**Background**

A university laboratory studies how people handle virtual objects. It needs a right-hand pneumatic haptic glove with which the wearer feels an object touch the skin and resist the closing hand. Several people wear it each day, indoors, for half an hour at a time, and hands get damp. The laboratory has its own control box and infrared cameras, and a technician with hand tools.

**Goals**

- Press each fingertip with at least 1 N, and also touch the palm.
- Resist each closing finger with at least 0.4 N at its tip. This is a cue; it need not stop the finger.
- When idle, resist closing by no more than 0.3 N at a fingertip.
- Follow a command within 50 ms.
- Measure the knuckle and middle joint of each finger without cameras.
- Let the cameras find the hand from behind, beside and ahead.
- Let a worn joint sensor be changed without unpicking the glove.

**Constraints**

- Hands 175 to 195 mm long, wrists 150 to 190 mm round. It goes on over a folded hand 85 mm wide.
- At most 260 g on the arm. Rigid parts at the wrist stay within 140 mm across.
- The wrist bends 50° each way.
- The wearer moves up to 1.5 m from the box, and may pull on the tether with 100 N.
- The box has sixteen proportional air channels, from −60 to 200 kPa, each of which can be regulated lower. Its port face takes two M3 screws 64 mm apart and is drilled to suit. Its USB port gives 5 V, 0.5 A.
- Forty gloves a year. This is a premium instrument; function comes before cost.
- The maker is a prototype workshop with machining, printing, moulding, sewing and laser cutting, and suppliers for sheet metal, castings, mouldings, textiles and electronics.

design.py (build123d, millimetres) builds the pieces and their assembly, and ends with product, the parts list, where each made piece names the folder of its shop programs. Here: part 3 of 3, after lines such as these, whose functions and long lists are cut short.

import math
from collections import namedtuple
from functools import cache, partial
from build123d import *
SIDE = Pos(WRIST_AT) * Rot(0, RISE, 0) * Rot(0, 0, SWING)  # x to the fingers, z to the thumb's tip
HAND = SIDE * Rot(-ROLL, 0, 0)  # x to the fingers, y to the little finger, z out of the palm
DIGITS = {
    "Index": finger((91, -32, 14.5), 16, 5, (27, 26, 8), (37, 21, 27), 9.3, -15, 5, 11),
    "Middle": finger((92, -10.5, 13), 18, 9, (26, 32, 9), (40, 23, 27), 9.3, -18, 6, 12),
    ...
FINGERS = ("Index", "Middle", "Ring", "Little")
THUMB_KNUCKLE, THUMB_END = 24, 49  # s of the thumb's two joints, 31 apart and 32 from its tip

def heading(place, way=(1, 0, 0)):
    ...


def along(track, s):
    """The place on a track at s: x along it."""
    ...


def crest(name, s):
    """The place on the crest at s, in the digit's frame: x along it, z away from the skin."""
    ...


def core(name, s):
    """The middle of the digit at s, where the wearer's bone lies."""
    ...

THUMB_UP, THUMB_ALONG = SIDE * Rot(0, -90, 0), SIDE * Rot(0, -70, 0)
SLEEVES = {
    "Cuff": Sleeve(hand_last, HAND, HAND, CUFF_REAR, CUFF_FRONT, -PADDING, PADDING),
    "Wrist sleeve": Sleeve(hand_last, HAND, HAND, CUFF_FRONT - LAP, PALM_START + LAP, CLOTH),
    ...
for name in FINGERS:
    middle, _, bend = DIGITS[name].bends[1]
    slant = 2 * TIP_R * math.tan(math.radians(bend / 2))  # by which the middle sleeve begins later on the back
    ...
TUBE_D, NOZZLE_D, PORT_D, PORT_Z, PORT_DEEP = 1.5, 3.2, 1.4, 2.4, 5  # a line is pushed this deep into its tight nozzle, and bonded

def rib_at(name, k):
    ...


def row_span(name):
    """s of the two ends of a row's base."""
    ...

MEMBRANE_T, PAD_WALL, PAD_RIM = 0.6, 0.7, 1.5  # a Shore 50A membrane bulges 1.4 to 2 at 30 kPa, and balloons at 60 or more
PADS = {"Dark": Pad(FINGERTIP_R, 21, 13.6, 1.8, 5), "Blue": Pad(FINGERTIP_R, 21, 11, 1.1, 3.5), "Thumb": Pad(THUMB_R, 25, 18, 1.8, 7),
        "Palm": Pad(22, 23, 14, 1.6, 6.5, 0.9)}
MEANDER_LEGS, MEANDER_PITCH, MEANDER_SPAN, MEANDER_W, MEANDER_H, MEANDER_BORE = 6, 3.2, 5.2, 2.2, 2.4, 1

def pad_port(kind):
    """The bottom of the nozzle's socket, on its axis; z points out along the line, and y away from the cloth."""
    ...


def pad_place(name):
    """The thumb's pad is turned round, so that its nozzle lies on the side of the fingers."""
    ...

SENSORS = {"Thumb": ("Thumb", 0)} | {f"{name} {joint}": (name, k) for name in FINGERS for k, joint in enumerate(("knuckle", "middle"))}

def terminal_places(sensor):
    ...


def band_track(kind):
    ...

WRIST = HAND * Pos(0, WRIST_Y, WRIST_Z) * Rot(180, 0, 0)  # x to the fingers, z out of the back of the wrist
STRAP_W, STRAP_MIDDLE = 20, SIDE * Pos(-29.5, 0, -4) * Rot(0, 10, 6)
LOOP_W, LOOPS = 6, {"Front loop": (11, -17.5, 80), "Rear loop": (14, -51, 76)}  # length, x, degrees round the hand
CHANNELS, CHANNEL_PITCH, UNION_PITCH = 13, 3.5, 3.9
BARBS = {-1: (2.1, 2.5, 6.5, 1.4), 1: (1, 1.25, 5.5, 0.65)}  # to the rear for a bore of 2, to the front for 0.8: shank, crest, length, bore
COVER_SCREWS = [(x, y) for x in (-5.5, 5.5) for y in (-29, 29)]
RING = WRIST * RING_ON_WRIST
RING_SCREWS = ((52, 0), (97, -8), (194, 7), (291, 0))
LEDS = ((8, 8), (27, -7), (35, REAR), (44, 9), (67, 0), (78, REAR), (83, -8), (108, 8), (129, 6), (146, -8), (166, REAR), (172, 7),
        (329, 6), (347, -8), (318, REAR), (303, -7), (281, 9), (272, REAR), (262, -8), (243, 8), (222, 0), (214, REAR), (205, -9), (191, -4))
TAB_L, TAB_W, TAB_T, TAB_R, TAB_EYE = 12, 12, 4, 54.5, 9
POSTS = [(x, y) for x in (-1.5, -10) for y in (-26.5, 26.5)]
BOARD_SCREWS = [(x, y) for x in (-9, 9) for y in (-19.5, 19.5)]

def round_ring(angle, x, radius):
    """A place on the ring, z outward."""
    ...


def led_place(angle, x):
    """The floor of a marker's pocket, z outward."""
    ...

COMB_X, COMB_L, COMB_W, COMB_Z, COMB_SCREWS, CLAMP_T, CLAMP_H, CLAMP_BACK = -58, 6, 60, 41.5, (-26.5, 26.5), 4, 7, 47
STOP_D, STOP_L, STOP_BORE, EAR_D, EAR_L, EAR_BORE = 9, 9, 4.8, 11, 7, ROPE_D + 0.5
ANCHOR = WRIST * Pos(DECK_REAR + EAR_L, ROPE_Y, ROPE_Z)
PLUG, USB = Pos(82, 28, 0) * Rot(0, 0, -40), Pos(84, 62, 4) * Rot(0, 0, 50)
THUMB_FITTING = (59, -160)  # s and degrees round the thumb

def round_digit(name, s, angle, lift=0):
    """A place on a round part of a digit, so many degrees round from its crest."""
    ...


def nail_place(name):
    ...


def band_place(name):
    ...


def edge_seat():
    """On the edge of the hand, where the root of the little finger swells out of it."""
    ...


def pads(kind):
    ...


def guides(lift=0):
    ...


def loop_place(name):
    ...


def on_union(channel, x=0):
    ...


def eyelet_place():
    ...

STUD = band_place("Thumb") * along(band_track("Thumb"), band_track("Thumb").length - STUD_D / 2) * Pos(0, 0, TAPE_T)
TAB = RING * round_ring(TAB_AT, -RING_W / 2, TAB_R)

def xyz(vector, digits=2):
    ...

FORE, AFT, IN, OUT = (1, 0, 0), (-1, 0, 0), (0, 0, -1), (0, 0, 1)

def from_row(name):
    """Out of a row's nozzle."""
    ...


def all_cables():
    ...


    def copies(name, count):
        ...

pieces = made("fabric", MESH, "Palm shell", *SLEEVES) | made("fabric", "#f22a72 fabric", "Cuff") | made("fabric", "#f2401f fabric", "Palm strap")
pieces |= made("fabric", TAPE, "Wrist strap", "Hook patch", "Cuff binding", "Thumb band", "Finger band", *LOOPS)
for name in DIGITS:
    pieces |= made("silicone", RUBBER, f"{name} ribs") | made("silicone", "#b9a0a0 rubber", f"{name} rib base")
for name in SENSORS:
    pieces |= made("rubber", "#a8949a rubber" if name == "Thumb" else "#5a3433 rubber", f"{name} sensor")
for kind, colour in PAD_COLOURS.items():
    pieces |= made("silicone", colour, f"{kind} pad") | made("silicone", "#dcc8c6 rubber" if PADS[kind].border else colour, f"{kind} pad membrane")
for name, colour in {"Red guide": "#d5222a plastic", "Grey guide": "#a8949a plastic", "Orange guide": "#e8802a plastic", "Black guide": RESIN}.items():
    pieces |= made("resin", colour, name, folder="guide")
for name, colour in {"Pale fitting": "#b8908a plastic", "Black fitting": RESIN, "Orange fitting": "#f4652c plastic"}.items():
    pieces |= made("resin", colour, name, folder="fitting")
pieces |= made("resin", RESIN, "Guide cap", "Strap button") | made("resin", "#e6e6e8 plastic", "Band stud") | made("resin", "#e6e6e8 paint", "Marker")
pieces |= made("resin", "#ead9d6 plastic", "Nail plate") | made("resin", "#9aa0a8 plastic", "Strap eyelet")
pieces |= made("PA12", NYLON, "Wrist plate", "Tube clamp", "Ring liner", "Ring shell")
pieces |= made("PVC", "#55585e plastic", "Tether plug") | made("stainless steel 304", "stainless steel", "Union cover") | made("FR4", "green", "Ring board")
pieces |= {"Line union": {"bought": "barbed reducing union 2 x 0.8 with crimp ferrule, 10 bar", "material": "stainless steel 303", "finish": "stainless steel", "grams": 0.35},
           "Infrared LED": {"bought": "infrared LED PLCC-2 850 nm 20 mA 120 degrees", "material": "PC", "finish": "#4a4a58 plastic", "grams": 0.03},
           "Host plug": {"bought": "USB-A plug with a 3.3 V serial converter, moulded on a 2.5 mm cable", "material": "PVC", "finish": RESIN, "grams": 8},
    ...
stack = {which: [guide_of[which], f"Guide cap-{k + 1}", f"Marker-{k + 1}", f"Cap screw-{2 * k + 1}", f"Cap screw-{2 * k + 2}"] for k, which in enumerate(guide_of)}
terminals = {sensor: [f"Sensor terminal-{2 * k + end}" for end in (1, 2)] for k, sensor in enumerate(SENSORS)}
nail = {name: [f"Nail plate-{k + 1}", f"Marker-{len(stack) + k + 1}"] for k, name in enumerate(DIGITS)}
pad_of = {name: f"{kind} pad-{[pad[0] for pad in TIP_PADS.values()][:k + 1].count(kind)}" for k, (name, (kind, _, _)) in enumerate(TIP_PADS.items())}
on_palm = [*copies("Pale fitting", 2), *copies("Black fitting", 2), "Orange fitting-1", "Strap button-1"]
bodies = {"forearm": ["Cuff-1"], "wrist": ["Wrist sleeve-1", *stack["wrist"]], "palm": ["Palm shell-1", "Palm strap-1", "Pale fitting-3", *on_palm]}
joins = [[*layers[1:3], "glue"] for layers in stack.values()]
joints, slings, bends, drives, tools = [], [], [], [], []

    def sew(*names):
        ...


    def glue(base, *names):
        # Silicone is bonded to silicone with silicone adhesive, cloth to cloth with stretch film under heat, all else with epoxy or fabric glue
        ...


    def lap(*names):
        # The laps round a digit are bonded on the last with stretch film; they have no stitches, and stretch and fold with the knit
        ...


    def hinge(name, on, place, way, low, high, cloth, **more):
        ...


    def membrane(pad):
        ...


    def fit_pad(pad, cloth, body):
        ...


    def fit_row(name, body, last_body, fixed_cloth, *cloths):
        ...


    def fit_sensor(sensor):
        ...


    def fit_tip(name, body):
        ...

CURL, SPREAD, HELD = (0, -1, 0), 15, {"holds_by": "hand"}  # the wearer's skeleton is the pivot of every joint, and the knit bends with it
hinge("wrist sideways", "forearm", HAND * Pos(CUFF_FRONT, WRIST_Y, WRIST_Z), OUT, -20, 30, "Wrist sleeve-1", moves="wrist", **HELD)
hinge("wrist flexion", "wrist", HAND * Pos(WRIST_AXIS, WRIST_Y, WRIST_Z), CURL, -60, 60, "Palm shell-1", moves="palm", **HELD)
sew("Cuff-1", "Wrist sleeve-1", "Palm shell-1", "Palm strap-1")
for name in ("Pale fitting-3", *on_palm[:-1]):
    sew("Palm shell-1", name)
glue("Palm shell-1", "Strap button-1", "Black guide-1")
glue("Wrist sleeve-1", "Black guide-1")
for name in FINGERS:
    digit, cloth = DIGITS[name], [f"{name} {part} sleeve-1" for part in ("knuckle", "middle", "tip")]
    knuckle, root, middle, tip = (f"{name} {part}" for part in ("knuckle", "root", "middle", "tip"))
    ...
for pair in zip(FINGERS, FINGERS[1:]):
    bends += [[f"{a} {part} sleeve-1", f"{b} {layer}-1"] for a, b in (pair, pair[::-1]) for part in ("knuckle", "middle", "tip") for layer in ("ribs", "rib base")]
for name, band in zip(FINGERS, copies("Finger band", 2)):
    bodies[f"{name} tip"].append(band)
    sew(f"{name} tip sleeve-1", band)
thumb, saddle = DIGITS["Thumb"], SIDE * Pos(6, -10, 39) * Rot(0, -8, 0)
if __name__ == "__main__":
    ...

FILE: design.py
    bodies |= {"thumb base": [], "thenar": ["Thenar sleeve-1", *stack["Thumb", 0]], "thumb knuckle": ["Thumb knuckle sleeve-1", *stack["Thumb", 1]],
               "thumb tip": ["Thumb tip sleeve-1", "Thumb band-1", "Band stud-1", "Orange fitting-2"]}
    lap("Palm shell-1", "Thenar sleeve-1", "Thumb knuckle sleeve-1", "Thumb tip sleeve-1")
    sew("Thumb tip sleeve-1", "Thumb band-1")
    glue("Thenar sleeve-1", "Grey guide-1")
    glue("Thumb knuckle sleeve-1", "Orange guide-1")
    sew("Thumb tip sleeve-1", "Orange fitting-2")
    glue("Thumb band-1", "Band stud-1")
    row = fit_row("Thumb", "thumb knuckle", "thumb knuckle", "Thenar sleeve-1", "Thumb knuckle sleeve-1")
    fit_sensor("Thumb")
    # The base of the thumb is a saddle: it rolls across the palm, and swings toward the index finger, so that its pad meets three fingertips.
    hinge("Thumb swing", "thumb base", saddle, (0, 1, 0), -15, 20, "Thenar sleeve-1", moves="thenar", **HELD)
    hinge("Thumb base", "palm", saddle, AFT, -15, 60, "Thenar sleeve-1", moves="thumb base", **HELD)
    hinge("Thumb knuckle", "thenar", thumb.root * core("Thumb", THUMB_KNUCKLE), CURL, -10, 45, "Thumb knuckle sleeve-1", moves="thumb knuckle")
    hinge("Thumb end", "thumb knuckle", thumb.root * core("Thumb", THUMB_END), CURL, -thumb.bends[1][2], 80 - thumb.bends[1][2],
          "Thumb tip sleeve-1", moves="thumb tip", **HELD)
    # Closed far, the thumb presses its row into the web and against its pad, and its cushion against the knit and the palm strap
    bends += [[soft, other] for soft in ("Thumb knuckle sleeve-1", *row) for other in (pad_of["Thumb"], membrane(pad_of["Thumb"]))]
    bends += [[soft, other] for soft in ("Thenar sleeve-1", "Thumb tip sleeve-1", "Index knuckle sleeve-1", "Middle knuckle sleeve-1", "Index ribs-1") for other in row]
    bends += [[cloth, other] for cloth in ("Thumb knuckle sleeve-1", "Palm strap-1") for other in ("Palm pad-1", membrane("Palm pad-1"))]
    fit_tip("Thumb", "thumb tip")
    for pad, cloth, body in zip(copies("Palm pad", 3), ("Thenar sleeve-1", "Palm shell-1", "Palm shell-1"), ("thumb base", "palm", "palm")):
        fit_pad(pad, cloth, body)
        bodies[body].append(membrane(pad))

    # Bent far, the guide on the wrist presses the cloth aside, the knit gives way to the cushions, and the palm strap to the wrist plate
    bends += [[cloth, other] for cloth in ("Cuff-1", "Palm shell-1", "Wrist strap-1", "Front loop-1") for other in stack["wrist"]]
    bends += [[cloth, other] for cloth, pad in zip(("Palm shell-1", "Wrist sleeve-1", "Wrist sleeve-1"), copies("Palm pad", 3)) for other in (pad, membrane(pad))]
    bends += [["Palm strap-1", other] for other in ("Wrist plate-1", "Union cover-1")]
    bends += [[soft, "Strap eyelet-1"] for soft in ("Palm pad-1", membrane("Palm pad-1"))]
    # The wrist strap is sewn to the cuff at one end only; the hook patch holds its tail
    sew("Wrist strap-1", "Hook patch-1")
    for name in ("Wrist strap", "Cuff binding", *LOOPS, "Wrist plate"):
        sew("Cuff-1", f"{name}-1")
    glue("Wrist strap-1", "Strap eyelet-1")
    glue("Ring shell-1", *copies("Infrared LED", len(LEDS)))
    joins += [[name, "Ring board-1", "solder"] for name in copies("Marker plug", 2)]
    joins += [[name, "Wrist plate-1", "press"] for name in (*copies("Post insert", len(POSTS)), *copies("Cover insert", len(COVER_SCREWS)))]

    # ------------------------------------------------------------ order of assembly
    def put(names, place=None, way=OUT, travel=20):
        names = [names] if isinstance(names, str) else names
        return {"put": names} if place is None else {"put": names, "from": xyz(heading(place, way), 4), "travel": travel}

    def pad_steps(pad, place):
        return [put(membrane(pad), place, travel=10), put(pad, place, travel=10)]

    def guide_steps(which, place, *numbers):
        return [put(stack[which][k], place, travel=8) for k in numbers]

    order = [put("Palm shell-1"), put("Thenar sleeve-1", THUMB_UP, FORE, 30), put("Thumb knuckle sleeve-1", THUMB_UP, FORE, 50)]
    for part in ("knuckle", "middle"):
        order += [put(f"{name} {part} sleeve-1", SLEEVES[f"{name} {part} sleeve"].frame, FORE, 60) for name in FINGERS]
    for name, digit in DIGITS.items():  # the rows go on while the digits are still open at their tips
        middle = digit.root * crest(name, sum(row_span(name)) / 2)
        order += [put(f"{name} rib base-1", middle, travel=15), put(f"{name} ribs-1", middle, travel=15),
                  put(f"{name} tip sleeve-1", SLEEVES[f"{name} tip sleeve"].frame, FORE, 50)]
    order += [put(f"{name}-1", HAND, AFT, 70) for name in ("Wrist sleeve", "Cuff")]
    for pad, place in [*((pad_of[name], pad_place(name)) for name in DIGITS), *zip(copies("Palm pad", 3), pads("Palm"))]:
        order += pad_steps(pad, place)
    order += [step for which, place in zip(stack, guides()) for step in guide_steps(which, place, 0)]
    for sensor in SENSORS:  # a strip is crimped in a jig, then drawn out and hooked into its two guides
        crimps = [put(f"{sensor} sensor-1"), *(put(copy, place, AFT, 4) for copy, place in zip(terminals[sensor], terminal_places(sensor)))]
        order += [{"group": f"{sensor} sensor", "steps": crimps}, {"put": [f"@{sensor} sensor"], "in_place": "threaded"}]
    order += [step for which, place in zip(stack, guides()) for step in (*guide_steps(which, place, 1), put(stack[which][3:], place, travel=8), *guide_steps(which, place, 2))]
    order += [put(copy, nail_place(name), travel=8) for name in DIGITS for copy in nail[name]]
    order += [*(put(copy, SIDE, (0, 1, 0), 8) for copy in on_palm), put("Pale fitting-3", edge_seat(), travel=8)]
    order += [put(band, band_place(name) * along(band_track(kind), band_track(kind).length / 2), travel=3)
              for band, name, kind in zip(("Thumb band-1", *copies("Finger band", 2)), ("Thumb", *FINGERS), ("Thumb", "Finger", "Finger"))]
    order += [put("Orange fitting-2", round_digit("Thumb", *THUMB_FITTING)),
              put("Band stud-1", STUD), put("Palm strap-1", HAND, (0, 1, 0), 60), put("Cuff binding-1", HAND, (0, 1, 0)),
              *(put(f"{name}-1", loop_place(name)) for name in LOOPS)]
    order += [{"group": "plate", "steps": [put("Wrist plate-1"), put(copies("Post insert", len(POSTS)), RING),
                                           put(copies("Cover insert", len(COVER_SCREWS)), WRIST)]},
              put("@plate", WRIST, travel=40),
              {"group": "strap", "steps": [put("Wrist strap-1"), put("Hook patch-1", STRAP_MIDDLE, FORE, 25)]},
              {"put": ["@strap"], "in_place": "threaded"}, put("Strap eyelet-1", eyelet_place()),
              put(copies("Line union", CHANNELS), WRIST), put("Union cover-1", WRIST), put(copies("Cover screw", len(COVER_SCREWS)), WRIST),
              put("Tube clamp-1", WRIST), put(copies("Clamp screw", len(COMB_SCREWS)), WRIST), put("Rope stop-1", WRIST, (0, -1, 0)),
              put("Ring liner-1", RING, AFT, 70), put(copies("Post screw", len(POSTS)), RING),
              {"group": "board", "steps": [put("Ring board-1"), put(copies("Marker plug", 2), RING)]}, put("@board", RING),
              put(copies("Board screw", len(BOARD_SCREWS)), RING),
              {"group": "shell", "steps": [put("Ring shell-1"), *(put(f"Infrared LED-{k + 1}", RING * led_place(*at), IN, 8) for k, at in enumerate(LEDS))]},
              put("@shell", RING, AFT, 70), *(put(f"Shell screw-{k + 1}", RING * round_ring(*at, 0)) for k, at in enumerate(RING_SCREWS)),
              put("Tether plug-1", PLUG, (0, 1, 0), 40), put("Host plug-1", USB, FORE, 40)]

    reach = {f"{name} {joint}": angle for name in FINGERS for joint, angle in (("knuckle", -14), ("middle", -6), ("end", -6))}
    reach |= {"Thumb base": -8, "Thumb swing": -4, "Thumb knuckle": -5, "Thumb end": -10}
    grasp = {f"{name} {joint}": angle for name in FINGERS for joint, angle in (("knuckle", 18), ("middle", 12), ("end", 18))}
    grasp |= {"Thumb base": 16, "Thumb swing": 3, "Thumb knuckle": 8, "Thumb end": 12}
    wave = {"wrist flexion": -14, "wrist sideways": 8, "Index spread": -5, "Middle spread": -2, "Ring spread": 2, "Little spread": 5}
    press = {f"{name} pad": 10 for name in DIGITS}
    show = [{"move": reach, "seconds": 0.8}, {"move": grasp, "seconds": 1.4}, {"move": press, "seconds": 0.5}, {"move": dict.fromkeys(press, 0), "seconds": 0.4},
            {"move": dict.fromkeys(grasp, 0), "seconds": 0.9}, {"move": wave, "seconds": 1.1}, {"move": dict.fromkeys(wave, 0), "seconds": 1}]

    def air(bar, start, end, bore):
        return {"of": "air", "bar": bar, "in": xyz(start.position), "out": xyz(end.position), "bore": bore}

    flows = [air(2, from_row(name)[0][1], DIGITS[name].root * crest(name, rib_at(name, DIGITS[name].ribs - 1)) * Pos(0, 0, 4), 0.7) for name in DIGITS]
    flows += [air(0.3, place * pad_port(kind) * Pos(0, 0, PORT_DEEP - 1), place * Pos(MEANDER_PITCH / 2, 0, MEMBRANE_T + 0.5), 0.6) for kind in PADS for place in pads(kind)]
    flows.append(air(2, on_union(0, -BARBS[-1][2]), on_union(0, BARBS[1][2]), 0.6))
    loads = [{"on": "Ring shell-1", "newtons": 20, "way": [0, 0, -1], "at": xyz((TAB * Pos(-TAB_EYE, 0, 0)).position)},  # a tug at the lanyard
             {"on": "Wrist plate-1", "newtons": 100, "way": xyz(heading(WRIST, AFT)),
              "at": xyz((ANCHOR * Pos(0, 0, (STOP_D + EAR_BORE) / 4)).position)}]  # the wearer at the end of the rope
    product = {
        "name": "Pneumatic haptic glove", "yearly": 40, "pieces": pieces, "bodies": bodies, "joins": joins, "joints": joints, "slings": slings, "bends": bends,
        "drives": drives, "tools": tools,
        # Air: 13 clear tubes, each from a proportional valve in the control box that fills and empties it: -60 to 200 kPa for the 5 rib rows, and
        #   from a supply of its own up to 30 kPa for the 5 tip pads and 3 palm cushions. An idle row is sucked down as its sensors show the finger
        #   closing, so that its ribs fold flat and a fist is free. Nothing flows while a pressure is held, so no channel
        #   draws on another; a chamber follows its valve in about 30 ms. The box's stop button and a loss of power vent every tube.
        # 5 V, 0.18 A: from the box's fused USB port by the 4-core host cable to J1 of the ring board, with the serial pair.
        #   Eight strings of three infrared LEDs, 20 mA each: four on J2 and four on J3, switched by Q1.
        # 3.3 V, 0.02 A: from U2 on the board, for the controller U1, the inertial sensor U3 and the dividers of the nine stretch sensors,
        #   which five leads of three cores bring to J4, their returns spliced into one.
        "cables": all_cables(),
        "order": order, "show": show, "stands": False, "mounted": ["Cuff-1"], "part_of": "wearer's hand",
        "spec": {"grams": 230, "volts": 5, "watts": 0.9, "flows": flows, "loads": loads},
    }
